**Kick-off: driverless counterbalance forklift**

Warehouses short of night-shift drivers want a forklift that stores and fetches pallets by itself in high racking. We will build 40 a year.

**Work**
- Lift 1,588 kg (3,500 lb) to 6.1 m and 1,089 kg (2,400 lb) to 7.6 m, load centre 600 mm from the fork face.
- Floor to full height in 40 s or less. Travel at 2 m/s or more, empty.
- Handle 20 pallets an hour, and run three hours between charges.
- Correct a load that stands 80 mm off line, and keep the forks from drooping under load.

**Fit**
- Pass a 3.1 m doorway with the forks down. No longer than 3.1 m with forks, no wider than 1,250 mm.
- Unladen mass 3,856 kg (8,500 lb), for customers' dock plates.
- Take standard hook-on forks, ISO 2328 class 2A.
- Charge at the sites' 48 V contact plates in the floor.

**Safety and surroundings**
- Stable to ISO 22915-2.
- It works among people. It must see them in both directions of travel and stop, and anyone beside it must be able to stop it by hand.
- Dry indoor halls, smooth concrete, dust and some drips: IP52.

**Money and means**
This is a middle-priced machine. Customers compare it with a driver's wages, so cost matters, but not ahead of uptime.

We are a mid-sized truck builder with machining, plate and sheet work, welding, painting and an assembly hall. Foundries, forges, plastics moulders, gear cutters, board assemblers and the usual hydraulic, bearing and electrical suppliers are within reach.

Please bring a layout, the sizing behind it, and an honest verdict on each target above.

## Design

**What tips it, and what holds it down**

The load sits 600 mm ahead of the fork face, and the face is 350 ahead of the load axle. It tips the truck with 1,588 × 0.95 = 1,509 kg m. The truck must answer with clearly more, because at 6.1 m a small floor slope moves the load a long way out. This moment sets the layout: battery and hydraulics behind the mast, ballast in the nose.

The finished truck comes to about 4,344 kg with its centre of gravity 571 mm from the load axle, or 2,480 kg m.

**Four stages to get under the door**

A three-stage mast is simpler. With rails up to the full 3.1 m and the overlap I need, it gives two strokes of about 2,195 and a free lift of 2,475, so it stops near 6.9 m. Four stages reach 60 + 3 × 1,820 + 2,100 = 7,620 mm with rails that end at 2,725.

Each stage is a pair of S355 channels, 140 × 50 with a 19 mm wall. The 101.9 track takes a standard 101.2 combined roller. A bronze pad in the head of each rail of the three outer stages steadies the next one sideways.

**Tilt at the carriage, not at the mast**

Tilting the whole mast 2° forward would carry a load at 6.1 m out by 0.21 m. That is like 3.5 % more floor slope, where the standard tests at 4 %. So the mast stands fixed and only the fork frame tilts, 2° down and 4° up.

The load's lever to the tilt pins is 0.74 m. With the forks that makes about 12 kN m, against 15.2 available from two 55 mm cylinders at 165 bar. Mast, carriage and forks droop an estimated 3.0° together, inside the 4° of back tilt.

Side shift is ±100 mm. The apron slides on greased acetal. At a friction of 0.1 it needs about 8 kN, and its 40 mm cylinder gives 15.5 when it pulls, and more when it pushes.

**Lifting cylinders that are long and thin**

Two cylinders push stage 2, and chains make stages 3 and 4 follow. The load therefore rises three times as fast as the rods and weighs three times as much on them: 3 × (1,588 + 390) kg × 9.81 = 58 kN, plus about 14 kN for the stages. Two 55 mm bores carry that at 152 bar. They are rated at 165, and relief opens at 180.

Buckling sets the rod. At full stroke 2,077 mm is out. A solid 50 mm rod hinged at both ends buckles at 147 kN, 3.4 times the 42.8 kN at relief. This holds only if the barrel's head cannot move sideways, so a collar on the outer stage grips it just below the gland. Without the collar the margin is nearly gone, so assembly must check that it is there.

The first chain pair carries 23 kN a chain and breaks at 129. The others carry up to 11 and break at 75.

A central 63 mm cylinder raises the carriage 2:1 for the first 2,100 mm. One 9 kW pump at 24 l/min serves everything. Full height takes 2,100/250 + 1,820/83 = 30 s.

**One driven wheel in the nose**

Driving the two load wheels would use their better grip. But a gearbox like the one chosen is 103 mm deep beside its wheel, and two of them would take the width to 1,270, over the limit. One steered drive wheel stands in the nose instead, 1,100 from the load axle.

- **Traction:** rolling 5.9 t at 2 % resistance takes 1.2 kN. The drive gives 330 N m / 0.1715 m = 1.9 kN continuously, and 3.3 kN at peak. At 735°/s the truck runs 2.2 m/s.
- **Steering:** empty, the wheel carries 2,480/1.1 = 2,255 kg. Turning it on the spot at a friction of 0.5 takes about 316 N m. A 750 W servo through 200:1 gives 400, and a slewing ring carries the wheel load.
- **Load wheels:** two 254 × 127 polyurethane tyres carry about 2.5 t each on taper rollers.

The weak spot is braking. Laden, the only braked wheel carries (2,480 − 1,509)/1.1 = 880 kg. The safety controller therefore holds a laden truck to 1.5 m/s nose first and 1 m/s forks first.

**Plate for 40 trucks a year**

- **Frames, mast ties and carriage** are cut S355 plate, welded. Castings would need patterns that 40 a year cannot repay. The body is two modules joined by eight M20 bolts and two dowels, so each can be welded and painted apart.
- **Ballast** is 17 flame-cut slabs, about 1,350 kg. One iron casting would need 9 % more room in a nose that is already full, and a pattern. The heaviest slab is 137 kg and can be hoisted alone.
- **Hood, deck and nose** are 1.9 mm sheet, bent.
- **Side panels** are bevelled all along, so they are vacuum-formed ASA, whose moulds are cheap. Steel spines sit on foam tape that gives as the plastic grows with heat.

Forks, cylinders, rollers, chains, drives, scanners, battery and controllers are bought.

**Eyes, stops and wiring**

Two safety scanners hang under the nose corners, and a third looks toward the forks under the mast. Four stop buttons, two on the console and one on each side of the mast, feed the same safety controller. It cuts torque and drops the brake. The lidar stands on a post, its top at 2,810 mm.

Hoses and one cable rise through a notch in the deck, hang in a loop, and run over pulleys beside the chain sheaves, on the chains' own radius. On the pulleys they neither stretch nor go slack as the mast moves.

The two large motor controllers shed 320 W into a heat sink of 0.1 K/W: 32 K above the air. Filters cover both air openings, and foam, a rubber strip and a gland close the post, console and light head.

**Building and reaching it**

1. Weld and paint the frames and mast stages.
2. Raise the drive into the front module from below, and fit the electrical plate.
3. Join the modules and bolt on the ballast.
4. Slide in tank, pump and battery from the side.
5. Nest the mast stages upright, fit the carriage, and crane the mast onto its two trunnions and two bolted pads.
6. Fit the post, then the covers.

For service, one screw frees each side panel, the rear one first. With its four bolts out and its cables unplugged, the battery then slides out on acetal strips.

**Verdict on the brief**

The changes called for below are still missing from the model that follows, and hold up its release.

- **Load and height:** stroke met, 1,588 kg to 6.1 m and 1,089 kg at 7,620 mm. Force to be tested: the 152 bar leaves out friction, and only 13 bar remain for it up to the cylinders' rating. If it takes more, they need a higher rating. The rails carry an estimated 200 MPa at worst, against a yield of 345; fatigue at their welds must be worked out before release. The 20 mm to spare at the top must cover chain stretch and tyre squash, which is to be tested. The controller blocks the heavier load above 6.1 m.
- **Lift time and travel speed:** met by calculation, 30 s against 40 and 2.2 m/s against 2.
- **20 pallets an hour, three hours between charges:** to be tested. Twenty full lifts, each 30 s at 48 V and 300 A, take 2.4 kWh. On that alone, 80 % of the 12.7 kWh battery lasts about four hours; driving between lifts comes on top.
- **Side correction:** met, 100 mm against 80. **Droop:** to be tested.
- **Size:** met. Height 2,810, length 2,803 over the screw heads, width 1,064 over the handles and about 1,127 with the apron fully shifted; the limits are 3,100, 3,100 and 1,250.
- **Mass:** missed. About 4,344 kg is 13 % over 3,856. The stiff mast and the ballast that its bending calls for are the main cause, and I will not trade stability for it. Can the customers' dock plates carry that, and 5,932 kg laden? Until a site proves it, the truck's route map must keep it off them.
- **ISO 22915-2:** to be tested. I estimate 4.2 % where 4 is asked with the load raised, and 20 % where 18 is asked for travel. The first margin is thin. If the test shows less than 4 %, the mast must be made stiffer or the ballast set further from the load axle.
- **Forks:** met. The bars span 407 mm and start 76 above the forks' underside, as class 2A asks. **48 V charging:** missed. The truck's contacts ride 15 mm above the floor that holds the sites' plates. The collector must lower them onto the plates, and lift them before the truck drives.
- **Seeing people and stopping:** missed forks first with the forks very low, else fitted in both directions; stopping distances to be tested. Forks carried very low hide the third scanner's field, and the truck then creeps at 0.3 m/s. The controller carries loads with the forks' tops 300 mm up, so that a pallet's underside, some 120 lower, clears this field, which lies about 60 above the floor. A fourth safety scanner must look over the lowered forks, from a place to be worked out. Stopping by hand is met: each side of the mast has a button whose head is about 1.39 m up and 35 mm inside the flank.
- **IP52:** missed. The drive's well and the hose window in the back wall stay open, so the electrical units' own housings must keep the dust out. The interface board has no housing, and is lacquered instead. A sealed cover must close over the electrical plate, with the heat sink outside, the plate's cable windows sealed and the nose moved forward to make room. The heat under it must be worked out.
- **Cost:** not costed. Suppliers' prices and our shop hours at 40 a year must be added up before release.

One more weakness: on a 6 % side slope with full side shift, the rated load at 6.1 m leans out an estimated 143 mm, and 1,089 kg at 7.6 m an estimated 335. Racking aisles must be level. The standard's sideways tests must be worked out, both raised with this lean and empty at travel speed, and the load wheels set wider if they fail. An inclination sensor on the post's shelf lets the safety controller block high lifts where the floor slopes too much; that limit must come from the same sums.

design.py (build123d, millimetres) builds the pieces and their assembly, and ends with product, the parts list, where each made piece names the folder of its shop programs. Its other words: bodies: what moves as one, the first standing still; joins: how the copies of a body hold; joints: a tree, each at 0 in the pose drawn; loops: pins that close a linkage; couples: gears, screws, belts and cables; rolls: how it runs on the floor; cables: drawn only; order: each copy with the way it comes from, and how far; show: about six seconds of the product at work; along: threaded on before the wire is fixed; carries: the load of its use; yearly: how many are made in a year; spec: the ratings, loads, sizes and flows of such a product; drives: what moves each axis; tools: tool points with their payload. Part 1 of 5:

FILE: design.py
"""Driverless counterbalance pallet truck with a four-stage mast. x runs toward the nose; the origin is on the floor under the load axle."""

import re
from functools import cache
from math import acos, atan, cos, hypot, pi, radians, sin, sqrt, tan

from build123d import *


# Stock sheet and plate
T2, T3, T5, T6, T8, T10, T13, T16, T19, T25, T32, T38, T51 = 1.9, 3.04, 4.76, 6.35, 7.94, 9.53, 12.7, 15.88, 19.05, 25.4, 31.75, 38.1, 50.8
CLEAR = {3: 3.4, 4: 4.5, 5: 5.5, 6: 6.6, 8: 9, 10: 11, 12: 13.5, 16: 17.5, 20: 22, 22: 22.5}  # clearance holes
SIDES = (-1, 1)  # right, left

# Covers
nose_x, seam_x, tail_x = 1400, 770, 120
half_width, hood_y, hood_z = 530, 425, 1432
brow_x, brow_radius, nose_radius = 925, 60, 130
hood_slope, deck_slope = 25, 4.5
seam_gap, skin_low, nose_seam_z = 2, 135, 1015
hood_skirt, deck_length, deck_notch = 75, 652, (114, 250)
panel_wall, panel_bevel, panel_top, panel_brow_x, panel_nose_x = 5, 80, 1298, 880, 1316
panel_gap = 4  # a side panel lifts past the flange of the hood's pull
panel_depth, panel_round = half_width - hood_y - panel_gap, 12
panel_tab_x, panel_tab_z, panel_tab_run = 270, 112, 30
pull_size, pull_hole = (112, 54), (96, 38)
panel_pulls = [(235, 1175), (610, 1175)]
nose_pull_z, hood_pull = 945, (262, -32)
nose_screw_y, nose_screw_z, hood_screw_z = 365, (100, 325, 925), 1055
vent_rows = [(258, 290, 120), (208, 270, 102), (158, 250, 82)]  # height, half of the row, half of the middle slot
vent_height, vent_web = 22, 25
filter_size, filter_t, outlet_filter_size = (610, 146), 8, (136, 136)
post_gap, post_seal_size = 2.8, (20, 4)  # foam tape round the post, which hood and deck squeeze by 30 %
slope_screws = [(u, s * y) for u, y in ((50, 125), (408, 262)) for s in SIDES]
brow_screws = [(seam_x + T16 / 2, s * 345) for s in SIDES]
deck_screws = [(u, s * y) for u, y in ((-210, 125), (-48, 125), (-48, 345)) for s in SIDES]
spine_height, spine_width, spine_reach, spine_hole_y = 835, 28, 28, 506
spine_tape_length, spine_tape_width, spine_tape_t = 820, 25, 2  # bonds a spine to its panel
spine_y = half_width - panel_wall - spine_tape_t
back_spines, front_spines = (265, 738), (803, 1230)  # the battery slides out between the back pair of pins
spine_pin_hole, lock_y = 8.5, 497

# Console, measured down the slope from the brow and across
console_u, console_size = 257, (255, 524)
screen_y, screen_size, screen_hole, glass_size = -38, (207, 270), (187, 250), (158, 211)
stop_buttons = [(200, s * 215) for s in SIDES]
lit_buttons = [(315, s * 215) for s in SIDES]
key_switch, keypad, keypad_hole = (342, 142), (232, 142), (144, 34)
console_screws = [(console_u + a * 112, s * 247) for a in SIDES for s in SIDES]
isolator, isolator_d = (868, 130), 60

# Frames
clearance, frame_y, ledge_y = 35, 471, 516
sill_z, shelf_z = 260, 760
wall_x, joint_x, front_x = 240, seam_x - T16, seam_x + T16
bay_x, shelf_face = wall_x + T8, shelf_z + T10
floor_z, well_d, wall_y, wall_end = 120, 490, 270, 1290
drive_z, post_shelf_z = 520, 1040
floor_top = floor_z + T25
back_ledge_z, front_ledge_z = (z + spine_height - T3 - T6 for z in (sill_z + T13, floor_top))
back_lock_z, front_lock_z = (z + T6 + T3 + 4.3 for z in (back_ledge_z, front_ledge_z))  # an M8 shank just over a spine keeps its panel from lifting
joint_bolts = [(s * 225, z) for z in (340, 660, 940, 1230) for s in SIDES]
joint_dowels, dowel_d, panel_pin_d = [(-225, 420), (225, 1150)], 16, 8
joint_ways = [(0, 390, 340, 220), (0, 660, 340, 180), (0, 905, 340, 240), (0, 1220, 340, 270), (0, 200, 760, 70),
              *[(s * 370, z, 140, height) for z, height in ((510, 450), (1010, 440)) for s in SIDES]]  # y, z, width, height
# The ballast fills the nose. With 1588 kg at 600 and the forks level at 6.1 m the truck stands a slope of 4.2 %, with the load 92 further out by the mast's bending and play
# (5.3 % if it were rigid), and 20 % in the travel pose; ISO 22915-2 asks 4 and 18.
ballast_x, outer_slab_end, ballast_height, slabs, top_slabs = (950, 1372), 1295, 815, 3, 2
ballast_bolts, top_slab_bolts = [(1060, 300), (1220, 300), (1140, 800)], [(1120, 1020), (1250, 1020)]
nose_slab_x, nose_slab_z, nose_slab_bolts = 1348, (300, 552), (350, 500)
shoulder_slabs, top_slab_x, top_slab_z = 2, 990, 1225
keel_y, keel_end, skirt_screws = 438, 1235, [(x, 78) for x in (905, 1065, 1205)]  # the skirts stand inboard of the scanners' rays along the flanks
tip_pad, tip_gap = (1190, 400), 15
scanner, scanner_pitch, scanner_way = (1322, 462), 40, (1335, 245)
tail_scanner_x, tail_scanner_way = 165, (0, 96)  # looks toward the forks, under the mast and under a carried load
wall_way_d, plug_length = 30, 40  # the third scanner's M12 plug, 15 across, stands through the back wall in its grommet
tail_plate_x, cheek_x = 124, 110

# Wheels and steering
load_tyre_d, load_tyre_w, load_rim_d = 254, 127, 165.1  # press-on tyre 10 x 5 x 6.5 inch, for 2480 kg laden
drive_tyre_d, drive_tyre_w, drive_rim_d = 343, 114.3, 203.2  # press-on tyre 13.5 x 4.5 x 8 inch
axle_z, drive_axle_z = load_tyre_d / 2, drive_tyre_d / 2
axle_d, bearing_d, bearing_w, seal_d, seal_w, seat_depth = 40, 80, 24.75, 50, 8, 34  # 32208
flag_screw, shim_t = (45, -28), 1
tyre_grip = 0.08  # a press-on band's bore is sold 0.2 under size, so it truly grips by 0.28; drawn at its nominal bore
steer_x, counter_y = 1100, 112
module, gear_teeth, pinion_teeth, backlash = 4, 90, 18, 0.2
gear_z, gear_face, gear_bore, pinion_face, pinion_bore, key_w, key_depth = 440, 30, 224, 36, 22, 6, 2.8
gear_centres = module * (gear_teeth + pinion_teeth) / 2
inner_circle, outer_circle, wheel_circle, motor_circle, reducer_circle, pilot_d = 256, 324, 112, 194, 120, 50
encoder_angle, encoder_shaft_d, encoder_face, encoder_hub, encoder_z, encoder_pin_d = 140, 10, 16, (28, 12), gear_z + 8, 3
ring_bore, ring_pilot, ring_seat, pilot_play = 214, (300, 9), (352, 1), 0.05  # diameter and depth in the drive plate
steer_stop, steer_pin_d, drive_clamps = 95, 20, [(x, s * 235) for x in (830, 1250) for s in SIDES]
steer_motor = (steer_x - gear_centres, 0)
steer_encoder = (steer_x + gear_centres * cos(radians(encoder_angle)), gear_centres * sin(radians(encoder_angle)))

# Mast; heights hold for the lowered mast
# The rolled mast profile for the 101.2 combined bearing is 140 deep with a 101.9 track, at 31 kg/m. This channel has that depth, track and weight with one wall thickness
# Each stage is guided sideways by its rollers and by a pad at the head of the stage outside it, and stages 2 and 3 have two ties between foot and head.
# With 1588 kg at 6.1 m, full side shift sways the load 30 more; on a 6 % side slope as well, the rails carry 200 MPa and stand 4 times under buckling.
rail_x, rail_depth, rail_flange, rail_wall = -85, 140, 50, T19  # its track and the back of its web are greased, not painted
roller_d, roller_w, roller_height, roller_stud, stud_length, side_roller_d = 101.2, 28, 33, 50, 13, 30  # 4.459; its height runs from the hub's seat to the side roller's tip
rail_low, rail_top, rail_pitch = 70, 2725, rail_wall + roller_height + 0.15
rail_back = rail_x + rail_depth / 2
web_y = [300 - k * rail_pitch for k in range(5)]  # outer faces of the four stages and of the carriage
main_stroke, free_lift, stage_rise = 1820, 2100, 715
stage_rollers = (122, 801)
stop_offset, stop_z, side_pad_d, side_pad_length = 25, 2700, 50, rail_pitch - rail_wall - 0.3  # a stage's roller meets the pad on its stop bolt 8 beyond the stroke
carriage_stop_y, carriage_stop_z, carriage_stop_screws, overrun = web_y[4] - 15, (2620, 2690), (2635, 2675), 8
foot_wing, gusset_x, gusset_top = web_y[0] + 15, (-130, 80), 250
foot_z = [rail_low + k * T38 for k in range(5)]
main_cylinder, main_barrel_d, main_barrel, lug_z = (30, 264), 68, 2285, 2650
# Each main cylinder is held sideways at three levels: by its spigot in the outer foot, by a collar on the anchor tie just under its gland, and by the screw in its rod's end.
main_bore, main_rod_d = 55, 50
main_piston, rod_end_d, rod_end_length = 200, 40, 10
collar_play, collar_mouth, collar_hole, collar_wall = 0.5, main_rod_d + 2, 14.5, 12
collar_screws = [(main_cylinder[0] + 56, main_cylinder[1] + s * 15) for s in SIDES]
free_x, free_barrel_d, free_barrel, free_tie_z = 10, 78, 1150, 1160
free_seat_z = free_tie_z + T32 + 2.5  # the cylinder's flange is packed off the saddle with washers
free_anchor_z, free_flange_t = 1264, 20
spigot_d, spigot_groove, crosshead_rise, crosshead_t = 30, 28.6, 68, T25
sheave_x, chain_r, chain_d, stub_d, sheave_w, pulley_w, circlip_w = 80, 60, 18, 35, 34, 26, 1.5
heavy_chain_d, heavy_stub_d, heavy_sheave_w = 24, 40, 42  # the first pair of chains carries twice the load of the others
heavy_x, heavy_r, stub_head = 86, 76, 4  # its sheave's tread is 128, five pitches of BL834 (ISO 4347)
sheave_z = (2460, 2600)
keeper_d, keeper_gap = 12, 3  # a pin over each sheave keeps a slack chain or hose between the flanges
keepers = [(x + (r + d / 2 + keeper_gap + keeper_d / 2) * cos(radians(a)), z + (r + d / 2 + keeper_gap + keeper_d / 2) * sin(radians(a)))
           for x, z, r, d, a in ((heavy_x, sheave_z[0], heavy_r, heavy_chain_d, 60), (sheave_x, sheave_z[1], chain_r, chain_d, 120), (0, 0, chain_r, chain_d, 90))]
# Ties, inside their bend: each passes inside the next, and the heavy chains run between their arms
second_y, third_y = 211, web_y[2] - rail_flange
mid_tie_x, mid_tie_z, mid_tie_height, mid_tie_bend = (123, 103), (1100, 1900), 120, 40  # of stages 2 and 3
chain_y = [second_y - heavy_sheave_w / 2, third_y - sheave_w / 2, (crosshead_t + sheave_w) / 2]
hose_y = [y - (sheave_w + pulley_w) / 2 * way for y, way in ((chain_y[1], 1), (chain_y[2], -1))]
# Thermoplastic hose, SAE 100R18, 207 bar: a bonded twin DN5, and DN8 for the free lift, which may be flexed to an inside radius of 50
hose_d, free_hose_d, mast_cable_d, hose_pitch, hose_bend = 10, 14, 9, 10.5, 57
groove_play, pulley_flange, pulley_rim, mixed_pulley_w = 1, 2, chain_r + 7, 32
free_hose_at, mast_cable_at = -9, 5.6  # from hose_y, each in a groove of its own
clip_reach, clip_rise, clip_squeeze = 27, 8.5, 0.4  # the middle of a clip's eyes, from its screw
beam_clip, tie_clip_z, post_clip_z, plate_clip_x = (292, 72), 2440, 350, -95
loop_x, loop_y, loop_z, hose_lug = 204, 147, 1850, (175, 96)  # the hanging loop: x of its leg on stage 2, y of its leg from the head beam
bundle_x, bundle_z, strap_z, strap_d, riser_y = 245, (1600, 2050), (1760, 1795), 6, 7
bundle_y = {"right lamp": -31, "encoder": -23, "twin": -9.5, "free lift": 8.5, "mast cable": 21, "left lamp": 31}  # the lines rise side by side from the deck
wire_outlet, wire_stud_z, wire_reach = (-62, 82, -40), (2700, 2602), (13, 5.5)  # the main lift's wire stands off far enough to pass the anchor lug
crosshead_z = foot_z[4] + free_barrel + 4 + free_lift / 2
anchor_tie_z, anchor_tie_x, anchor_lug_z, leg_y, rib_x = 2215, (143, 195), 2365, (58, 150), 163
collar_z, lane_y = anchor_tie_z + T51, second_y + T16 + 4  # stage 2's mid ties pass inside lane_y
head_z, head_x, beam_size, beam_at = (2460, 2683), (-120, 345), 100, (285, 2625)
tie_back, tie_low, lifting_slot = 210, 2545, (190, 2580, 60, 32)
cheek_y = web_y[0] + T16 + T3
wheel_y = (cheek_y + T19 + frame_y) / 2
trunnion, trunnion_d, pillow_y, pillow_pitch = (-45, 345), 50, web_y[0] + 5, 57
trunnion_end = pillow_y + T38 + 1.5
mast_bolts = [(-50, 1170), (-50, 1235)]
stop_bracket_x, stop_bracket_top, stop_bracket_screws = (-70, 60), 1400, [(-45, 1290), (35, 1290)]
clip_x, clip_z, head_clip, tail_lamp = -95, (1520, 1815, 2110, 2405), (15, 2503), (-125, 495)
height_switch, height_switch_size, switch_screws = (-123, 430), (60, 36, 20), [(-5, 0), (19, 0)]  # on the left rail; it sees the carriage plate while the forks are under 400

# Carriage; heights hold for the lowered forks
fork_face, fork_length, fork_w, fork_t, fork_y, fork_low = -350, 1050, 100, 40, 310, 20
bar_low, bar_span, bar_h, bar_t, lip_w, lip_h = fork_low + 76, 407, 90, 40, 16, 13  # ISO 2328 class 2A
bar_x, bar_top, apron_y = fork_face + fork_t, bar_low + bar_span, 446
upright_y = 400
notch_pitch, notch_w, notch_depth, post_top = 62, 16, 10, 640
latch_at = [(bar_x + lip_w / 2 + 0.2, 0)]
carriage_x, carriage_top, carriage_rollers = -158, 790, (130, 470, 600, 780)
tilt_x, tilt_z, segment_wall, segment_length, segment_pitch, segment_sink = -263, (112, 468), 6.5, 160, 100, 12.6
segments = [(y, tilt_z[1]) for y in (-265, 265)] + [(y, tilt_z[0]) for y in (-200, 0, 200)]
grease_d, hook_nipple_x, bar_nipples, segment_pockets, pocket_d, grease_groove = 6, 14.5, [(y, z + 10) for y, z in segments[2:]], (-60, 0, 60), 8, (4, 1.5)
nipple_well = (18, 12)  # takes a grease gun, and keeps the nipple 2 under the face on which the forks slide
ear_reach = 27
tilt_pivot, pivot_y, pin_d, bush_d, ear_r = (carriage_x - T25 - ear_reach, 146), 320, 22, 25, 24
# The pivots stand nearly under the tilt cylinders, and a rib beside each takes their 27 kN in to the roller plates: the rated load bends both plates together by 0.5 degrees.
carriage_rib_z, carriage_rib_depth, carriage_edge = (182, 304), 38, pivot_y + 45
ear_gap = T32 + 2
ram_y, ram_z, ram_x, ram_gap = 388, 370, -139, 76
ram_lug_foot, ram_screw_pitch = 16, 38
shift_ways = [(-125, 378), (105, 378)]
eye_x = tilt_x + T25 + ear_reach
shift_x, shift_z, shift_travel, shift_feet = -286.5, 262, 100, (-110, 130)
anchor_plate_z, free_encoder_x = 150, -82
# Tower, camera, shelf and energy chain stand behind the face of a tall load that is tilted right back.
tower_x, tower_y, tower_top, tower_foot, tower_bend, shelf_front = (-272, -172), 185, 1155, 225, 6, -296
tower_screws = [(x, s * (tower_y + 22)) for x in (-252, -192) for s in SIDES]
camera_screws = [(sum(tower_x) / 2, s * 80) for s in SIDES]
valve_screws, junction_screws = [(y, 700) for y in (-250, -130)], [(y, 700) for y in (125, 265)]
fork_sensor_screws, guard_screws = [(-312, 48), (-312, 88)], [(bar_x + bar_t / 2, z) for z in (150, 430, 468)]
fork_sensor_size, guard_way, guard_way_d = (46, 64, 26), (fork_sensor_screws[0][0], 205), 20

# Post and light head; the head is measured from the post's axis
post_x, post_size, post_wall, post_top_z = 880, 101.6, 6.35, 2550
post_foot_z = post_shelf_z + T19
post_bolts = [(a * 48, s * 85) for a in SIDES for s in SIDES]
marker_z, spot_z, spot_tilt, spot_bolts = 1760, 1735, 25, [(66, 0), (78, 0)]
tray_z, tray_height = post_top_z + T10, 45
tray_corners = [(-150, -132), (62, -132), (182, -14), (182, 14), (62, 132), (-150, 132)]
pillars = [(a * 68, s * 68) for a in SIDES for s in SIDES]
pillar_height = 65
lid_z = tray_z + T2 + pillar_height
level_studs, level_gap = [(72, 0), (-60, -45), (-60, 45)], 9
lidar_screws, overall_height = [(0, s * 35) for s in SIDES], 2810
antenna_y, antenna_z, lid_way, gland_d = 105, 25, (-110, 0), 20
light_board_size, light_board_posts, board_t = (200, 110), [(a * 90, s * 30) for a in SIDES for s in SIDES], 1.6

light_plugs = [(0, 0), (20, -24), (20, 24), (40, 0)]  # under the board: supply, the marker lamps, the spot lamp

# Equipment. On the electrical plate: y, z, width, height, depth, screw size
plate_screws = [(s * (wall_y + T19 / 2), z) for z in (600, 870, 1140) for s in SIDES]
GEAR = {"Traction controller": (-165, 655, 170, 150, 72, 6), "Pump controller": (20, 655, 170, 150, 72, 6), "Steering controller": (190, 655, 130, 150, 55, 6),
        "Main contactor": (-190, 820, 110, 60, 75, 6), "Main fuse": (-25, 820, 170, 44, 40, 6), "Converter": (160, 824, 170, 90, 50, 6),
        "Computer": (-135, 1095, 220, 120, 55, 6)}
rail_z, rail_length, rail_screws = 945, 480, (-220, 20, 220)
interface_at, interface_size, interface_posts = (130, 1095), (220, 100), [(a * 103, b * 43) for a in (-1, 1) for b in SIDES] + [(0, 43)]
PLUGS = ("supply", "light band", "right marker", "left marker", "spot lamp", "tail lamps", "fans", "horn", "safety relay", "brake", "free-lift valve", "main-lift valve", "auxiliary valve")
interface_plugs = {name: 15 * k - 90 for k, name in enumerate(PLUGS)}  # along its lower edge
input_plug_y, read_back_x = 14, 60
sink_y, sink_z, sink_size, sink_fan_y = (-266, 121), 655, (150, 40, 8), -190  # height, depth, base; behind the traction and pump controllers
sink_screws = [(y, sink_z + a * 55) for y in (-259, -72.5, 115) for a in SIDES]
exhaust_z, horn_at = 1060, (1350, -165)
plate_ways = [(-45, 762, 320, 26), (205, 752, 90, 22), (-20, 880, 120, 24), (0, 1018, 460, 20)]
fan_x, fan_z, fan_pitch, fan_feet = 1352, 222, 105, [(1372, s * 85) for s in SIDES]
battery_x, battery_size, strip_x, strip_size = 500, (440, 800, 420), 179, (50, 890, 5)
battery_screws, strip_screws = [(battery_x + a * strip_x, s * 422) for a in SIDES for s in SIDES], [(0, y) for y in (-340, 0, 340)]
battery_z = sill_z + T13 + strip_size[2]
tank_x, tank_size, tank_screws = 385, (220, 640, 270), [(385 + a * 70, s * 342) for a in SIDES for s in SIDES]
pump_at, pump_screws = (620, -90), [(620 + a * 85, -90 + s * 110) for a in SIDES for s in SIDES]
manifold_z, manifold_screws = 1190, [(s * 110, 1190 + a * 40) for a in SIDES for s in SIDES]
port_x, notch_x = 312, 195  # the hoses leave the manifold's top, and pass the back wall and the deck's notch
incline_at, incline_size, incline_screws = (870, -190), (60, 80, 20), [(870, -190 + s * 32) for s in SIDES]  # on the post's shelf
charger_x, charger_screws = 500, [(500 + a * 110, 0) for a in SIDES]
hose_way, wall_ways = (40, 1315, 180, 50), [(s * 275, 1320) for s in SIDES]
shelf_ways, cheek_way, way_d = [(274, s * 430) for s in SIDES], (85, 1340), 24
scanner_cable_way, charge_way = shelf_ways

SLOPE = Plane((brow_x, 0, hood_z), x_dir=(cos(radians(hood_slope)), 0, -sin(radians(hood_slope))), z_dir=(sin(radians(hood_slope)), 0, cos(radians(hood_slope))))
DECK = Plane((seam_x, 0, hood_z - 3), x_dir=(cos(radians(deck_slope)), 0, sin(radians(deck_slope))), z_dir=(-sin(radians(deck_slope)), 0, cos(radians(deck_slope))))
CUT = Mode.SUBTRACT


# ---------------------------------------------------------------- Sketches and features
def outline(*corners):
    """A sketch through corners (x, y), or (x, y, radius) where they are round."""
    if sum(a[0] * b[1] - b[0] * a[1] for a, b in zip(corners, corners[1:] + corners[:1])) < 0:
        corners = corners[::-1]
    with BuildSketch() as sketch:
        Polygon(*[c[:2] for c in corners], align=None)
        for c in corners:
            if len(c) > 2 and c[2]:
                fillet(sketch.vertices().sort_by_distance((*c[:2], 0))[0], c[2])
    return sketch.sketch


def left_right(*half):
    """An outline that is the same on both sides of its y axis."""
    return outline(*half, *[(-c[0], *c[1:]) for c in half[::-1]])


def both_sides(*half):
    """An outline that is the same on both sides of its x axis."""
    return outline(*half, *[(c[0], -c[1], *c[2:]) for c in half[::-1]])


def rectangle(x0, x1, y0, y1, r=0):
    return outline((x0, y0, r), (x1, y0, r), (x1, y1, r), (x0, y1, r))


def offset_path(points, t):
    """The points of an open path, moved t to its left."""
    normals = [Vector(a[1] - b[1], b[0] - a[0]).normalized() for a, b in zip(points, points[1:])]
    mitres = [(m + n) / (1 + m.dot(n)) for m, n in zip(normals[:1] + normals, normals + normals[-1:])]
    return [(p[0] + t * m.X, p[1] + t * m.Y) for p, m in zip(points, mitres)]


def folded(t, *points):
    """The section of a bent sheet that lies to the left of the path; a corner is (x, y, inside radius)."""
    left = [False] + [(b[0] - a[0]) * (c[1] - b[1]) > (b[1] - a[1]) * (c[0] - b[0]) for a, b, c in zip(points, points[1:], points[2:])] + [False]
    near = [(*p[:2], p[2] + t * turn) if len(p) > 2 else p for p, turn in zip(points, left)]
    far = [(*q, p[2] + t * (not turn)) if len(p) > 2 else q for p, q, turn in zip(points, offset_path(points, t), left)]
    return outline(*near, *far[::-1])


def ring_of(d, count, start=0):
    """Points on a bolt circle."""
    return [(d / 2 * cos(radians(start + 360 * k / count)), d / 2 * sin(radians(start + 360 * k / count))) for k in range(count)]


def about(centre, points):
    return [(centre[0] + x, centre[1] + y) for x, y in points]


def pad(sketch, z0, z1, on=Plane.XY, mode=Mode.ADD):
    """Extrudes a sketch from z0 to z1 above a plane."""
    extrude(on.offset(z0) * sketch, z1 - z0, dir=on.z_dir, mode=mode)


def block(length, width, z0, z1, r=0, at=((0, 0),), on=Plane.XY, mode=Mode.ADD):
    for x, y in at:
        pad(rectangle(x - length / 2, x + length / 2, y - width / 2, y + width / 2, r), z0, z1, on, mode)


def boss(d, z0, z1, at=((0, 0),), on=Plane.XY, mode=Mode.ADD):
    with Locations(*[on.location * Pos(x, y, (z0 + z1) / 2) for x, y in at]):
        Cylinder(d / 2, abs(z1 - z0), mode=mode)


def holes(d, at=((0, 0),), z0=-200, z1=200, on=Plane.XY):
    boss(d, z0, z1, at, on, CUT)


def blind_holes(d, depth, at, on):
    """Tapped holes below a face, each with the drill's run-out and point."""
    holes(d, at, -depth, 0, on)
    core = d - PITCH[d]
    with Locations(*[on.location * Pos(x, y, -depth) for x, y in at]):
        add(spun((0, 0), (core / 2, 0), (core / 2, -3 * PITCH[d]), (0, -3 * PITCH[d] - 0.3 * core)), mode=CUT)


def windows(*sizes, r=12):
    for x, y, width, height in sizes:
        block(width, height, -200, 200, r, [(x, y)], mode=CUT)


def spun(*profile):
    """A round solid about z, from its (radius, z) corners."""
    with BuildPart() as p:
        revolve(Plane.XZ * outline(*profile), Axis.Z)
    return p.part


def hexagon(flats):
    return outline(*ring_of(flats / cos(pi / 6), 6))


def gear_outline(teeth):
    """Involute spur teeth, 20 degrees, with one tooth on +x and the root that a hob leaves."""
    pitch_r, step, nose = module * teeth / 2, 2 * pi / teeth, 0.2 * module
    base, tip, deep = pitch_r * cos(radians(20)), pitch_r + module, 1.25 * module - nose
    land = (pi * module / 2 + backlash) / 2 - deep * tan(radians(20)) - nose / cos(radians(20))
    involute = lambda r: tan(acos(base / r)) - acos(base / r)
    half = lambda r: (pi * module / 2 - backlash) / (2 * pitch_r) + involute(pitch_r) - involute(r)
    polar = lambda r, a: (r * cos(a), r * sin(a))
    root = []
    for lean in map(radians, (0, 25, 45, 60, 68)):
        across, up = deep * tan(lean) + nose * sin(lean), pitch_r - deep - nose * cos(lean)
        root.append((hypot(across, up), step / 2 - atan(across / up) + (deep * tan(lean) - land) / pitch_r))
    flank = root[-1:] + [(r, half(r)) for r in (root[-1][0] + (tip - root[-1][0]) * k / 4 for k in range(1, 5))]
    with BuildLine() as tooth:
        for s in SIDES:
            for curve in (root, flank):
                Spline(*[polar(r, s * a) for r, a in curve])
        ThreePointArc(polar(tip, -half(tip)), polar(tip, 0), polar(tip, half(tip)))
        ThreePointArc(polar(*root[0]), polar(root[0][0], step / 2), polar(root[0][0], step - root[0][1]))
    return Face(Wire([edge.rotate(Axis.Z, 360 * k / teeth) for k in range(teeth) for edge in tooth.edges()]))


def facing(origin, z_dir, x_dir=None):
    """The plane through a point whose z points along z_dir."""
    return Plane(origin, x_dir=x_dir or ((0, 1, 0) if abs(z_dir[0]) > 0.5 else (1, 0, 0)), z_dir=z_dir)


# ---------------------------------------------------------------- Standard parts
PITCH = {3: 0.5, 4: 0.7, 5: 0.8, 6: 1, 8: 1.25, 10: 1.5, 12: 1.75, 16: 2, 20: 2.5}
CAP = {3: (5.5, 2.5), 4: (7, 3), 5: (8.5, 4), 6: (10, 5), 8: (13, 6), 10: (16, 8), 12: (18, 10), 16: (24, 14), 20: (30, 17)}  # head, key
BUTTON = {3: (5.7, 2), 4: (7.6, 2.5), 5: (9.5, 3), 6: (10.5, 4), 8: (14, 5), 10: (17.5, 6)}  # head, key
HEX = {4: (7, 2.8, 3.2), 6: (10, 4, 5.2), 8: (13, 5.3, 6.8), 10: (16, 6.4, 8.4), 12: (18, 7.5, 10.8), 16: (24, 10, 14.8), 20: (30, 12.5, 18)}  # flats, head, nut
WASHER = {12: (24, 2.5), 16: (30, 3)}


@cache
def standard(designation):
    """A screw, nut, washer or dowel by its designation."""
    kind, d, length = re.fullmatch(r"(\w+) M?(\d+)x?(\d*)", designation).groups()
    d, length = int(d), int(length or 0)
    with BuildPart() as p:
        if kind == "ISO2338":
            add(spun((0, 0), (0.4 * d, 0), (d / 2, 0.1 * d), (d / 2, length - 0.1 * d), (0.4 * d, length), (0, length)))
        elif kind == "ISO4032":
            pad(hexagon(HEX[d][0]), 0, HEX[d][2])
            holes(d)
        elif kind == "ISO7089":
            boss(WASHER[d][0], 0, WASHER[d][1])
            holes(d + 1)
        else:
            add(spun((0, 0), (d / 2, 0), (d / 2, 0.6 - length), (d / 2 - 0.6, -length), (0, -length)))
        if kind == "ISO4017":
            pad(hexagon(HEX[d][0]), 0, HEX[d][1])
        elif kind == "ISO4762":
            add(spun((0, 0), (CAP[d][0] / 2, 0), (CAP[d][0] / 2, 0.9 * d), (CAP[d][0] / 2 - 0.1 * d, d), (0, d)))
            pad(hexagon(CAP[d][1]), 0.45 * d, d, mode=CUT)
        elif kind == "ISO7380":
            r = BUTTON[d][0] / 2
            add(spun((0, 0), (r, 0), (r, 0.3 * d, 0.2 * d), (0.45 * r, 0.55 * d), (0, 0.55 * d)))
            pad(hexagon(BUTTON[d][1]), 0.2 * d, d, mode=CUT)
        elif kind == "ISO10642":
            add(spun((0, 0), (1.12 * d, 0), (d / 2, -0.62 * d), (0, -0.62 * d)))
            pad(hexagon(BUTTON[d][1]), -0.4 * d, 0, mode=CUT)
    return p.part


def circlip(d, t):
    """DIN 471, for a groove of diameter d."""
    with BuildPart() as p:
        boss(1.25 * d, 0, t)
        holes(d)
        block(d, 3, -1, t + 1, at=[(d / 2, 0)], mode=CUT)
    return p.part


def spring_pin(d, length):
    """ISO 8752, about its middle; it springs 0.04 into its hole."""
    with BuildPart() as p:
        r, half = d / 2 + 0.02, length / 2
        add(spun((0.3 * d, -half), (r - 0.3, -half), (r, 0.8 - half), (r, half - 0.8), (r - 0.3, half), (0.3 * d, half)))
    return p.part


def make_grease_nipple():
    """DIN 71412, to be driven into a plain hole."""
    with BuildPart() as p:
        r = grease_d / 2 + 0.02
        add(spun((1, -5.5), (r - 0.4, -5.5), (r, -4.5), (r, 0), (4, 0), (4, 3), (2.3, 4.5), (2.3, 6), (3.25, 7.5), (2, 10), (1, 10)))
    return p.part


def grommet(d, t):
    """Lines a hole of diameter d in a wall that runs from z = 0 to -t."""
    with BuildPart() as p:
        r = d / 2
        add(spun((r - 2, 2), (r + 3, 2), (r + 3, 0), (r - 0.05, 0), (r - 0.05, -t - 0.05), (r + 0.6, -t - 0.05), (r - 0.8, -t - 3), (r - 2, -t - 3)))
    return p.part


def edge_trim(width, height, r, t):
    """Lines a window in a wall that runs from z = 0 to -t."""
    with BuildPart() as p:
        for grow, z0, z1 in ((3, 0, 2), (-0.05, -t - 0.05, 0), (0.6, -t - 2, -t - 0.05)):
            block(width + 2 * grow, height + 2 * grow, z0, z1, r + grow)
        windows((0, 0, width - 4, height - 4), r=r - 2)
    return p.part


def make_lid_gland():
    """M20 x 1.5, IP68; its insert is screwed down onto the lidar's cable."""
    with BuildPart() as p:
        boss(gland_d, -T6 - 7, 0)
        pad(hexagon(24), 0, 12)
        add(spun((0, 12), (11, 12), (11, 20, 6), (0, 20)))
        holes(6)
    return p.part


def air_filter(length, width):
    """A G4 mat in a magnetic frame, which lies on z = 0 and pulls off by hand."""
    with BuildPart() as p:
        block(length, width, 0, filter_t, 5)
        block(length - 14, width - 14, 0, 2, mode=CUT)
    return p.part


def panel_nut(d):
    with BuildPart() as p:
        pad(hexagon(d + 6), 0, 5)
        holes(d)
    return p.part


# ---------------------------------------------------------------- Back frame; plates are drawn flat, in the truck's own measures
def make_sill():
    with BuildPart() as p:
        pad(outline((-85, 45, 65), (-85, 195, 60), (20, sill_z), (joint_x, sill_z), (joint_x, clearance), (90, clearance), (60, 45)), 0, T19)
        holes(axle_d, [(0, axle_z)])
        holes(10, about((0, axle_z), [flag_screw]))
    return p.part


def make_cheek():
    """Carries the axle's inner end, and the mast at deck height."""
    with BuildPart() as p:
        pad(outline((-85, 45, 65), (-85, 195), (-110, sill_z), (cheek_x, sill_z), (cheek_x, 1060, 40), (-75, 1140, 15), (-75, 1400, 10), (cheek_x, 1400), (cheek_x, 1365),
                    (wall_x, 1365), (wall_x, clearance), (90, clearance), (60, 45)), 0, T19)
        holes(axle_d, [(0, axle_z)])
        holes(CLEAR[16], mast_bolts)
        holes(8, stop_bracket_screws)
        holes(way_d, [cheek_way])
    return p.part


def make_fender():
    with BuildPart() as p:
        inner = cheek_y + T19
        pad(outline((-125, pillow_y - 3, 8), (cheek_x - 12, pillow_y - 3, 8), (cheek_x - 12, inner), (wall_x, inner), (wall_x, frame_y + T19), (-45, frame_y + T19, 20), (-45, 380), (-125, inner, 8)), 0, T25)
        holes(16, [(trunnion[0] + a * pillow_pitch, pillow_y + T38 / 2) for a in SIDES])
    return p.part


def make_tail_plate():
    with BuildPart() as p:
        pad(outline((cheek_y + T19, sill_z + T25), (ledge_y, sill_z + T25), (ledge_y, 1235), (hood_y - 7, 1298), (hood_y - 7, 1365), (cheek_y + T19, 1365)), 0, T6)
        holes(16, [(lock_y, back_lock_z)])  # for the key that unlocks the side panel
    return p.part


def lock_ear(y, z):
    """The corners of an ear that takes a side panel's screw."""
    return (y, z - 30), (ledge_y, z - 14, 5), (ledge_y, z + 14, 5), (y, z + 30)


fan_screws = ring_of(fan_pitch * sqrt(2), 4, 45)


def make_back_wall():
    with BuildPart() as p:
        pad(left_right((frame_y, clearance), *lock_ear(frame_y, back_lock_z), (frame_y, 1270), (hood_y - 7, 1312), (hood_y - 7, 1383)), 0, T8)
        holes(8, manifold_screws + [(s * lock_y, back_lock_z) for s in SIDES])
        windows(hose_way)
        holes(wall_way_d, [*wall_ways, tail_scanner_way])
        holes(112, [(0, exhaust_z)])
        holes(4, about((0, exhaust_z), fan_screws))
    return p.part


def make_scanner_bracket():
    with BuildPart() as p:
        pad(both_sides((tail_scanner_x - 30, 40, 10), (wall_x, 60)), 0, T10)
        holes(CLEAR[6], [(tail_scanner_x, s * scanner_pitch / 2) for s in SIDES])
    return p.part


def make_back_floor():
    with BuildPart() as p:
        pad(rectangle(bay_x, joint_x, -frame_y, frame_y), 0, T6)
        holes(6, charger_screws)
        holes(50, [(charger_x, 0)])
    return p.part


def make_battery_shelf():
    with BuildPart() as p:
        pad(rectangle(bay_x, joint_x, -ledge_y, ledge_y), 0, T13)
        windows((battery_x, 0, 300, 640), r=30)
        holes(10, battery_screws)
        holes(5, [at for a in SIDES for at in about((battery_x + a * strip_x, 0), strip_screws)])
        holes(panel_pin_d - 0.03, [(x, s * spine_hole_y) for x in back_spines for s in SIDES])
        holes(30, shelf_ways)
    return p.part


def make_slide_strip():
    """The battery slides out sideways on two of these."""
    with BuildPart() as p:
        block(*strip_size[:2], 0, strip_size[2], 6)
        holes(CLEAR[10], [(0, y) for _, y in battery_screws[:2]])
        with Locations(*[(*at, strip_size[2]) for at in strip_screws]):
            CounterSinkHole(CLEAR[5] / 2, segment_sink / 2, strip_size[2], 90)
    return p.part


def make_pump_shelf():
    with BuildPart() as p:
        pad(rectangle(bay_x, joint_x, -frame_y, frame_y), 0, T10)
        holes(10, tank_screws + pump_screws)
    return p.part


def make_back_ledge():
    with BuildPart() as p:
        pad(rectangle(bay_x, joint_x, frame_y - 60, ledge_y), 0, T6)
        holes(panel_pin_d - 0.03, [(x, spine_hole_y) for x in back_spines])
    return p.part


def make_deck_frame():
    with BuildPart() as p:
        ends = [(x - seam_x) / cos(radians(deck_slope)) - depth * tan(radians(deck_slope)) for x, depth in ((bay_x, T2 + T6 / 2), (joint_x, T2 + T6))]
        pad(rectangle(*ends, -400, 400), 0, T6)
        windows((-365, 0, 220, 700), (-130, 0, 110, 700), r=25)
        holes(6, deck_screws)
    return p.part


def joint_outline(top, *ear):
    return left_right((frame_y + T19, clearance), *ear, (frame_y + T19, 1285), (hood_y - 7, 1338), (hood_y - 7, top))


def make_back_joint_plate():
    with BuildPart() as p:
        pad(joint_outline(hood_z - 8), 0, T16)
        windows(*joint_ways, r=25)
        holes(CLEAR[20], joint_bolts)
        holes(dowel_d + 0.03, joint_dowels)
    return p.part


# ---------------------------------------------------------------- Front frame
def make_front_joint_plate():
    with BuildPart() as p:
        pad(joint_outline(hood_z - T2, *lock_ear(frame_y + T19, front_lock_z)), 0, T16)
        holes(8, [(s * lock_y, front_lock_z) for s in SIDES])
        windows(*joint_ways, (0, hood_z, 130, 30), r=10)
        holes(CLEAR[20], joint_bolts)
        holes(dowel_d - 0.03, joint_dowels)
        blind_holes(6, 14, [(y, 0) for _, y in brow_screws], facing((0, hood_z - T2, T16 / 2), (0, 1, 0)))
    return p.part


def scanner_screws(s):
    return [(scanner[0] + a * scanner_pitch / 2 * sqrt(0.5), s * (scanner[1] - a * scanner_pitch / 2 * sqrt(0.5))) for a in SIDES]


def make_front_floor():
    with BuildPart() as p:
        end = nose_x - T2 - T10
        pad(both_sides((front_x, ledge_y), (1312, ledge_y), (end, 400)), 0, T25)
        holes(well_d, [(steer_x, 0)])
        holes(panel_pin_d - 0.03, [(x, s * spine_hole_y) for x in front_spines for s in SIDES])
        holes(CLEAR[6], scanner_screws(-1) + scanner_screws(1))
        holes(12, [(tip_pad[0], s * tip_pad[1]) for s in SIDES])
        holes(6, [*fan_feet, horn_at])
        holes(way_d, [(scanner_way[0], s * scanner_way[1]) for s in SIDES])
    return p.part


def under_slope(x, depth):
    """The height at x of the plane that lies depth under the hood's slope."""
    return hood_z - (x - brow_x) * tan(radians(hood_slope)) - depth / cos(radians(hood_slope))


def make_side_wall():
    with BuildPart() as p:
        pad(outline((front_x, floor_top), (wall_end, floor_top), *[(x, under_slope(x, T2 + T6)) for x in (wall_end, 960)], (front_x, under_slope(960, T2 + T6))), 0, T19)
        holes(16, ballast_bolts + top_slab_bolts)
        windows((1110, 1130, 200, 130), (900, 790, 120, 380), r=30)
        blind_holes(8, 18, [(z, 0) for y, z in plate_screws if y > 0], facing((wall_end, 0, T19 / 2), (1, 0, 0)))
    return p.part


def drive_plate_blank(pilot=pilot_d):
    """The steering pin runs in the wide part of the opening, whose ends are its stops."""
    turn = Rot(0, 0, steer_stop)
    stop = [tuple((turn * Pos(r, steer_pin_d / 2)).position)[:2] for r in (50, 200)]
    with BuildPart() as p:
        pad(rectangle(front_x, wall_end, -wall_y, wall_y), 0, T25)
        holes(290, [(steer_x, 0)])
        pad(both_sides(*about((steer_x, 0), [*stop, (-160, 160)])), 0, T25)
        holes(220, [(steer_x, 0)])
        holes(pilot, [steer_motor, steer_encoder])
        holes(CLEAR[8], drive_clamps)
    return p.part


def make_drive_plate():
    with BuildPart() as p:
        add(drive_plate_blank())
        for d, depth in (ring_pilot, ring_seat):
            holes(d, [(steer_x, 0)], 0, depth)
        holes(CLEAR[12], about((steer_x, 0), ring_of(outer_circle, 8, 22.5)))
        holes(8, about(steer_motor, ring_of(reducer_circle, 4, 45)))
        holes(5, about(steer_encoder, ring_of(78, 2, encoder_angle + 90)))
    return p.part


def make_post_shelf():
    with BuildPart() as p:
        pad(rectangle(front_x, 985, -wall_y, wall_y), 0, T19)
        holes(12, about((post_x, 0), post_bolts))
        holes(70, [(post_x, 0), (isolator[0], 185)])
        holes(5, incline_screws)
    return p.part


def make_console_frame():
    with BuildPart() as p:
        pad(rectangle(35, 425, -wall_y - T19 - 8, wall_y + T19 + 8, 8), 0, T6)
        windows((console_u, 0, 208, 476), r=10)
        holes(6, slope_screws)
        holes(4, console_screws)
    return p.part


def make_front_ledge():
    with BuildPart() as p:
        end = nose_x - T2 - T10
        pad(outline((front_x, wall_y + T19), (wall_end - 5, wall_y + T19), (end, nose_screw_y - 20), (end, nose_screw_y + 20), (1290, ledge_y), (front_x, ledge_y)), 0, T6)
        holes(panel_pin_d - 0.03, [(x, spine_hole_y) for x in front_spines])
    return p.part


def make_nose_post():
    with BuildPart() as p:
        pad(rectangle(-20, 20, 82, hood_screw_z + 30), 0, T10)
        holes(6, [(0, z) for z in (*nose_screw_z, hood_screw_z)])
    return p.part


def make_keel():
    with BuildPart() as p:
        pad(rectangle(front_x, keel_end, clearance + 15, floor_z), 0, T19)
        holes(8, skirt_screws)
    return p.part


def make_skirt():
    with BuildPart() as p:
        pad(rectangle(front_x + 14, keel_end + 5, clearance - 10, floor_z - 14, 5), 0, T6)
        holes(CLEAR[8], skirt_screws)
    return p.part


def slab(end, bolts):
    with BuildPart() as p:
        pad(rectangle(ballast_x[0], end, floor_top, floor_top + ballast_height, 20), 0, T51)
        holes(CLEAR[16], bolts)
    return p.part


def make_ballast_slab():
    return slab(ballast_x[1], ballast_bolts + [(nose_slab_x, z) for z in nose_slab_bolts])


def make_outer_slab():
    """Stops short of the side panel's bevel and of the scanner's screws."""
    return slab(outer_slab_end, ballast_bolts)


def make_top_slab():
    with BuildPart() as p:
        low = front_ledge_z + T6
        pad(outline((top_slab_x, low, 15), (1382, low, 15), (1382, 1160, 20), (1310, top_slab_z, 20), (top_slab_x, top_slab_z, 20)), 0, T51)
        holes(CLEAR[16], top_slab_bolts)
    return p.part


def make_shoulder_slab():
    """Stands on the ledge beside the top slabs, under the hood's cheek and the side panel's slope."""
    with BuildPart() as p:
        low = front_ledge_z + T6
        pad(outline((top_slab_x, low, 15), (outer_slab_end, low, 15), (outer_slab_end, 1115, 20), (1060, top_slab_z, 20), (top_slab_x, top_slab_z, 20)), 0, T51)
        holes(CLEAR[16], top_slab_bolts)
    return p.part


def make_nose_slab():
    with BuildPart() as p:
        half = wall_y + T19
        pad(rectangle(-half, half, *nose_slab_z, 10), 0, T51)
        for s in SIDES:
            blind_holes(16, 24, [(s * z, 0) for z in nose_slab_bolts], facing((s * half, 0, T51 / 2), (s, 0, 0), (0, s, 0)))
    return p.part


def make_tip_pad():
    with BuildPart() as p:
        length = floor_z - tip_gap
        add(spun((10, 0), (24, 0), (30, 6), (30, length), (CLEAR[12] / 2, length), (CLEAR[12] / 2, length - 40), (10, length - 40)))
    return p.part


def make_pillow_block():
    with BuildPart() as p:
        low = sill_z + T25 - trunnion[1]
        pad(left_right((pillow_pitch + 15, low), (pillow_pitch + 15, low + 30), (42, low + 30), (42, 42, 40)), 0, T38)
        holes(trunnion_d)
        holes(CLEAR[16], [(a * pillow_pitch, 0) for a in SIDES], on=facing((0, 0, T38 / 2), (0, 1, 0)))
    return p.part

def make_stop_bracket():
    """Drawn on the cheek's outer face: y points outward."""
    with BuildPart() as p:
        half, low = (stop_bracket_x[1] - stop_bracket_x[0]) / 2, stop_bracket_screws[0][1]
        pad(folded(T3, (165, 1310), (165, stop_bracket_top - 65, 4), (100, stop_bracket_top, 4), (0, stop_bracket_top, 4), (0, low - 16)), -half, half, Plane.YZ)
        holes(CLEAR[8], [(x - sum(stop_bracket_x) / 2, z) for x, z in stop_bracket_screws], -10, 10, Plane.XZ)
        holes(CLEAR[22], z0=-10, z1=10, on=STOP_FACE)
    return p.part


STOP_FACE = facing((0, 132.5, 1367.5), (0, 1, 1))


# ---------------------------------------------------------------- Covers
hood_knee = (nose_x, under_slope(nose_x, 0))
HOOD_PATH = [(nose_x, nose_seam_z + 1), (*hood_knee, nose_radius - T2), (brow_x, hood_z, brow_radius), (seam_x + 1, hood_z)]


def round_post(gap):
    """The post's outline, gap larger all round, with its corners cut off."""
    half, flat = post_size / 2 + gap, post_size / 2 - 4.5
    return [(half, flat), (flat, half), (-flat, half), (-half, flat)]


def make_hood():
    with BuildPart() as p:
        pad(folded(T2, *HOOD_PATH), -hood_y, hood_y, Plane.XZ)
        block(console_size[0] + 3, console_size[1] + 3, -9, 9, 25.5, [(console_u, 0)], SLOPE, CUT)
        holes(CLEAR[6], slope_screws, -9, 9, SLOPE)
        top = Plane.XY.offset(hood_z)
        (front, flat), (_, half), *_ = round_post(post_gap)
        pad(rectangle(seam_x - 20, brow_x, -half, half), -20, 9, top, CUT)
        end = (post_x + front - brow_x + T2 * sin(radians(hood_slope))) / cos(radians(hood_slope))
        pad(both_sides((-20, half), (end - half + flat, half), (end, flat)), -20, 9, SLOPE, CUT)
        holes(CLEAR[6], brow_screws, -9, 9, top)
        holes(isolator_d + 1, [isolator], -9, 9, top)
        holes(CLEAR[6], [(s * nose_screw_y, hood_screw_z) for s in SIDES], -9, 9, Plane.YZ.offset(nose_x))
    return p.part


HOOD_PULL = Plane(Pos(brow_x, hood_z) * Rot(0, 0, -hood_slope) * Pos(*hood_pull))


def make_hood_cheek():
    with BuildPart() as p:
        top, low = offset_path(HOOD_PATH, T2), offset_path(HOOD_PATH, hood_skirt + 15)
        pad(outline(top[0], (*top[1], nose_radius - T2), (*top[2], brow_radius), top[3], (low[3][0] + 7, low[3][1]), (*low[2], 20), (*low[1], 40), low[0]), 0, T2)
        block(*pull_hole, -9, 9, 4, on=HOOD_PULL, mode=CUT)
    return p.part


def make_deck():
    with BuildPart() as p:
        pad(folded(T2, (hood_y, -hood_skirt), (hood_y, 0, 4), (-hood_y, 0, 4), (-hood_y, -hood_skirt)), -deck_length, -1, Plane.YZ)
        (x0, half), (x1, flat) = [((post_x + x - seam_x) / cos(radians(deck_slope)), y) for x, y in round_post(post_gap)[2:]]
        pad(both_sides((-1, half - 0.5), (x0 - 2, half - 0.5), (x0 - 2, half - 2), (x1, flat)), -T2, 0)
        windows((-deck_length, 0, 2 * deck_notch[0], 2 * deck_notch[1]), r=8)
        holes(CLEAR[6], deck_screws)
    return p.part


def make_nose_panel():
    """Drawn facing +z: x runs across the truck, y up."""
    with BuildPart() as p:
        pad(folded(T2, (hood_y, -24), (hood_y, 0, 3), (-hood_y, 0, 3), (-hood_y, -24)), 1 - nose_seam_z, -skin_low + 12, Plane.XZ)
        for s in SIDES:
            pad(outline((s * 275, skin_low - 12), (s * 305, 82), (s * 388, 82, 6), (s * 388, skin_low - 12)), -T2, 0)
        holes(CLEAR[6], [(s * nose_screw_y, z) for z in nose_screw_z for s in SIDES], -9, 9)
        windows((0, nose_pull_z, *pull_hole), r=4)
        for z, row, middle in vent_rows:
            windows((0, z, 2 * middle, vent_height), *[(s * (row + middle + vent_web) / 2, z, row - middle - vent_web, vent_height) for s in SIDES], r=6)
    return p.part


def panel_body(front, wall=0.0, reach=0.0):
    """The solid under a right side panel's outer face, or wall inside it; it faces +z and runs on past the open edges."""
    far = 60
    if front:
        path = [(panel_nose_x, -far), (panel_nose_x, panel_top - (panel_nose_x - panel_brow_x) * tan(radians(hood_slope))), (panel_brow_x, panel_top), (seam_x - far, panel_top)]
    else:
        path = [(x, panel_top - (seam_x - x) * tan(radians(deck_slope))) for x in (seam_x + far, tail_x - far)]
    lean, sections = panel_bevel / panel_depth, []
    for z in (-wall, -panel_depth - reach):
        grow = -z * lean - wall * hypot(1, lean)
        edge = offset_path(path, -grow)
        if front:
            corners = [edge[0], (*edge[1], 70 + grow), (*edge[2], 60 + grow), edge[3], (seam_x - far, -far)]
        else:
            corners = [(seam_x + far, -far), *[(x, y + grow / cos(radians(deck_slope))) for x, y in path], (tail_x - far, -far)]
        sections.append(Plane.XY.offset(z) * outline(*corners))
    with BuildPart() as p:
        loft(sections, ruled=True)
        rim = p.faces().sort_by(Axis.Z)[-1].edges()
        fillet([e for e in rim if e.center().Y > 0 and (front and e.center().X > seam_x or e.center().Y > 1200)], panel_round - wall)
    return p.part


def back_panel_trim():
    return outline((tail_x, panel_tab_z), (panel_tab_x, panel_tab_z), (panel_tab_x + panel_tab_run, skin_low), (seam_x - seam_gap / 2, skin_low), (seam_x - seam_gap / 2, 1500), (tail_x, 1500))


def side_panel(front, left):
    with BuildPart() as p:
        add(panel_body(front))
        add(panel_body(front, panel_wall, 5), mode=CUT)
        pad(rectangle(seam_x + seam_gap / 2, 1500, skin_low, 1500) if front else back_panel_trim(), -200, 10, mode=Mode.INTERSECT)
        if not front:
            windows(*[(*at, *pull_hole) for at in panel_pulls], r=5)
        if left:
            mirror(about=Plane.YZ, mode=Mode.REPLACE)
    return p.part


def make_front_panel_right():
    return side_panel(True, False)


def make_front_panel_left():
    return side_panel(True, True)


def make_back_panel_right():
    return side_panel(False, False)


def make_back_panel_left():
    return side_panel(False, True)


def make_panel_spine():
    """Bonded inside a side panel: its top and its foot each drop over a pin."""
    with BuildPart() as p:
        pad(folded(T3, (-spine_reach, 0), (0, 0, 3), (0, spine_height, 3), (-spine_reach, spine_height)), -spine_width / 2, spine_width / 2, Plane.YZ)
        holes(spine_pin_hole, [(0, spine_hole_y - spine_y)], -5, spine_height + 5)
    return p.part


def make_spine_tape():
    with BuildPart() as p:
        block(spine_tape_width, spine_tape_t, (spine_height - spine_tape_length) / 2, (spine_height + spine_tape_length) / 2, at=[(0, spine_tape_t / 2)])
    return p.part


def flush_pull(grip):
    with BuildPart() as p:
        length, width = pull_hole[0] - 0.4, pull_hole[1] - 0.4
        block(*pull_size, 0, 2, 4)
        block(length, width, -20, 0, 5)
        pad(left_right((width / 2 + 0.7, -grip - 0.1), (width / 2 - 0.5, -grip - 7)), -20, 20, Plane.YZ)
        block(length - 3, width - 3, -18.5, 2, 4, mode=CUT)
        block(length - 3, 12, 0, 2, at=[(0, width / 2 - 7)])
    return p.part


def make_screen_plate():
    with BuildPart() as p:
        block(*console_size, 0, T3, 24, [(console_u, 0)])
        windows((console_u, screen_y, *screen_hole), (*keypad, *keypad_hole), r=2)
        holes(CLEAR[22], [*stop_buttons, *lit_buttons, key_switch])
        holes(CLEAR[4], console_screws)
    return p.part


def make_console_seal():
    """A strip 2 thick, squeezed to 1.5 between the screen plate and the hood."""
    with BuildPart() as p:
        for grow, mode in ((1.75, Mode.ADD), (-0.25, CUT)):
            block(console_size[0] + 2 * grow, console_size[1] + 2 * grow, 0, T2, 24 + grow, [(console_u, 0)], mode=mode)
    return p.part


def panel_unit(bezel, hole, depth):
    """A unit that goes through the screen plate and catches behind it."""
    with BuildPart() as p:
        block(*bezel, 0, 6, 6)
        block(hole[0] - 0.4, hole[1] - 0.4, -depth, 0, 2)
        for a in SIDES:
            pad(outline((a * (hole[0] / 2 - 0.2), -T3 - 9), (a * (hole[0] / 2 + 0.5), -T3 - 0.1), (a * (hole[0] / 2 - 0.2), -T3 - 0.1)), -8, 8, Plane.XZ)
            block(1.5, 20, -depth, -1, at=[(a * (hole[0] / 2 - 2.2), 0)], mode=CUT)
    return p.part


def make_touchscreen():
    with BuildPart() as p:
        add(panel_unit(screen_size, screen_hole, 45))
        block(*[v + 3 for v in glass_size], 4, 6, mode=CUT)
    return p.part


def make_screen_glass():
    with BuildPart() as p:
        block(*glass_size, 4, 5.5)
    return p.part


def make_keypad():
    return panel_unit((160, 46), keypad_hole, 30)


def make_keypad_keys():
    with BuildPart() as p:
        block(144, 32, 6, 7, 4)
        block(28, 28, 7, 13, 5, [(k * 37 - 55.5, 0) for k in range(4)])
    return p.part


def make_button_body():
    """For a 22.5 hole, IEC 60947-5-1."""
    with BuildPart() as p:
        add(spun((0, -38), (9.5, -38), (9.5, -18), (11, -18), (11, 0), (15, 0), (15, 6), (13, 9), (0, 9)))
    return p.part


def make_stop_head():
    with BuildPart() as p:
        add(spun((0, 9), (9, 9), (9, 18), (22, 20), (22, 30, 5), (0, 34)))
    return p.part


def make_button_cap():
    with BuildPart() as p:
        add(spun((0, 9), (12, 9), (18, 14), (18, 22, 3), (0, 24)))
    return p.part


def make_key_knob():
    with BuildPart() as p:
        boss(22, 9, 12)
        block(22, 4, 12, 30, 1.5)
    return p.part


def make_isolator():
    with BuildPart() as p:
        add(spun((0, -70), (27, -70), (27, -20), (isolator_d / 2, -20), (isolator_d / 2, 0), (46, 0), (46, 3), (42, 6), (0, 6)))
        boss(10, -88, -70, [(0, s * 14) for s in SIDES])
    return p.part


def make_isolator_knob():
    with BuildPart() as p:
        add(spun((0, 6), (36, 6), (36, 14, 4), (0, 16)))
        block(16, 66, 12, 28, 6)
    return p.part


# ---------------------------------------------------------------- Post and light head
post_low = post_foot_z + T13


def make_post():
    with BuildPart() as p:
        block(post_size, post_size, post_low, post_top_z, 9.5)
        block(post_size - 2 * post_wall, post_size - 2 * post_wall, post_low, post_top_z, 9.5 - post_wall, mode=CUT)
        holes(6, [(0, marker_z)], on=Plane.XZ)
        holes(6, [(0, spot_z + a * 20) for a in SIDES], 0, 60, Plane.YZ)
        holes(12, [(0, spot_z + 80)], 0, 60, Plane.YZ)
    return p.part


def make_post_seal():
    with BuildPart() as p:
        (width, t), middle = post_seal_size, hood_z - 8
        for grow, mode in ((t, Mode.ADD), (0, CUT)):
            block(post_size + 2 * grow, post_size + 2 * grow, middle - width / 2, middle + width / 2, 9.5 + grow, mode=mode)
    return p.part


def make_post_foot():
    with BuildPart() as p:
        block(140, 210, 0, T13, 10)
        holes(CLEAR[12], post_bolts)
        holes(70)
    return p.part


def make_post_cap():
    with BuildPart() as p:
        block(160, 160, 0, T10, 10)
        holes(6, pillars)
        holes(60)
    return p.part


def tray_outline(grow, r=0):
    path = offset_path([*tray_corners[-1:], *tray_corners, tray_corners[0]], -grow)[1:-1]
    return outline(*[(*c, r) for c in path])


def make_head_tray():
    with BuildPart() as p:
        bend = 2
        pad(tray_outline(-T2 - bend), 0, T2)
        edge = offset_path([*tray_corners[-1:], *tray_corners, tray_corners[0]], T2 + bend)[1:-1]
        for a, b in zip(edge, edge[1:] + edge[:1]):
            along = Vector(b) - Vector(a)
            pad(folded(T2, (-1, 0), (T2 + bend, 0, bend), (T2 + bend, tray_height)), -along.length + 0.5, -0.5, Plane((*a, 0), x_dir=(along.Y, -along.X, 0), z_dir=-along))
        holes(CLEAR[6], pillars)
        holes(60)
        holes(CLEAR[3], light_board_posts)
        holes(CLEAR[12], [(s * antenna_y, antenna_z) for s in SIDES], -160, -140, Plane.YZ)
    return p.part
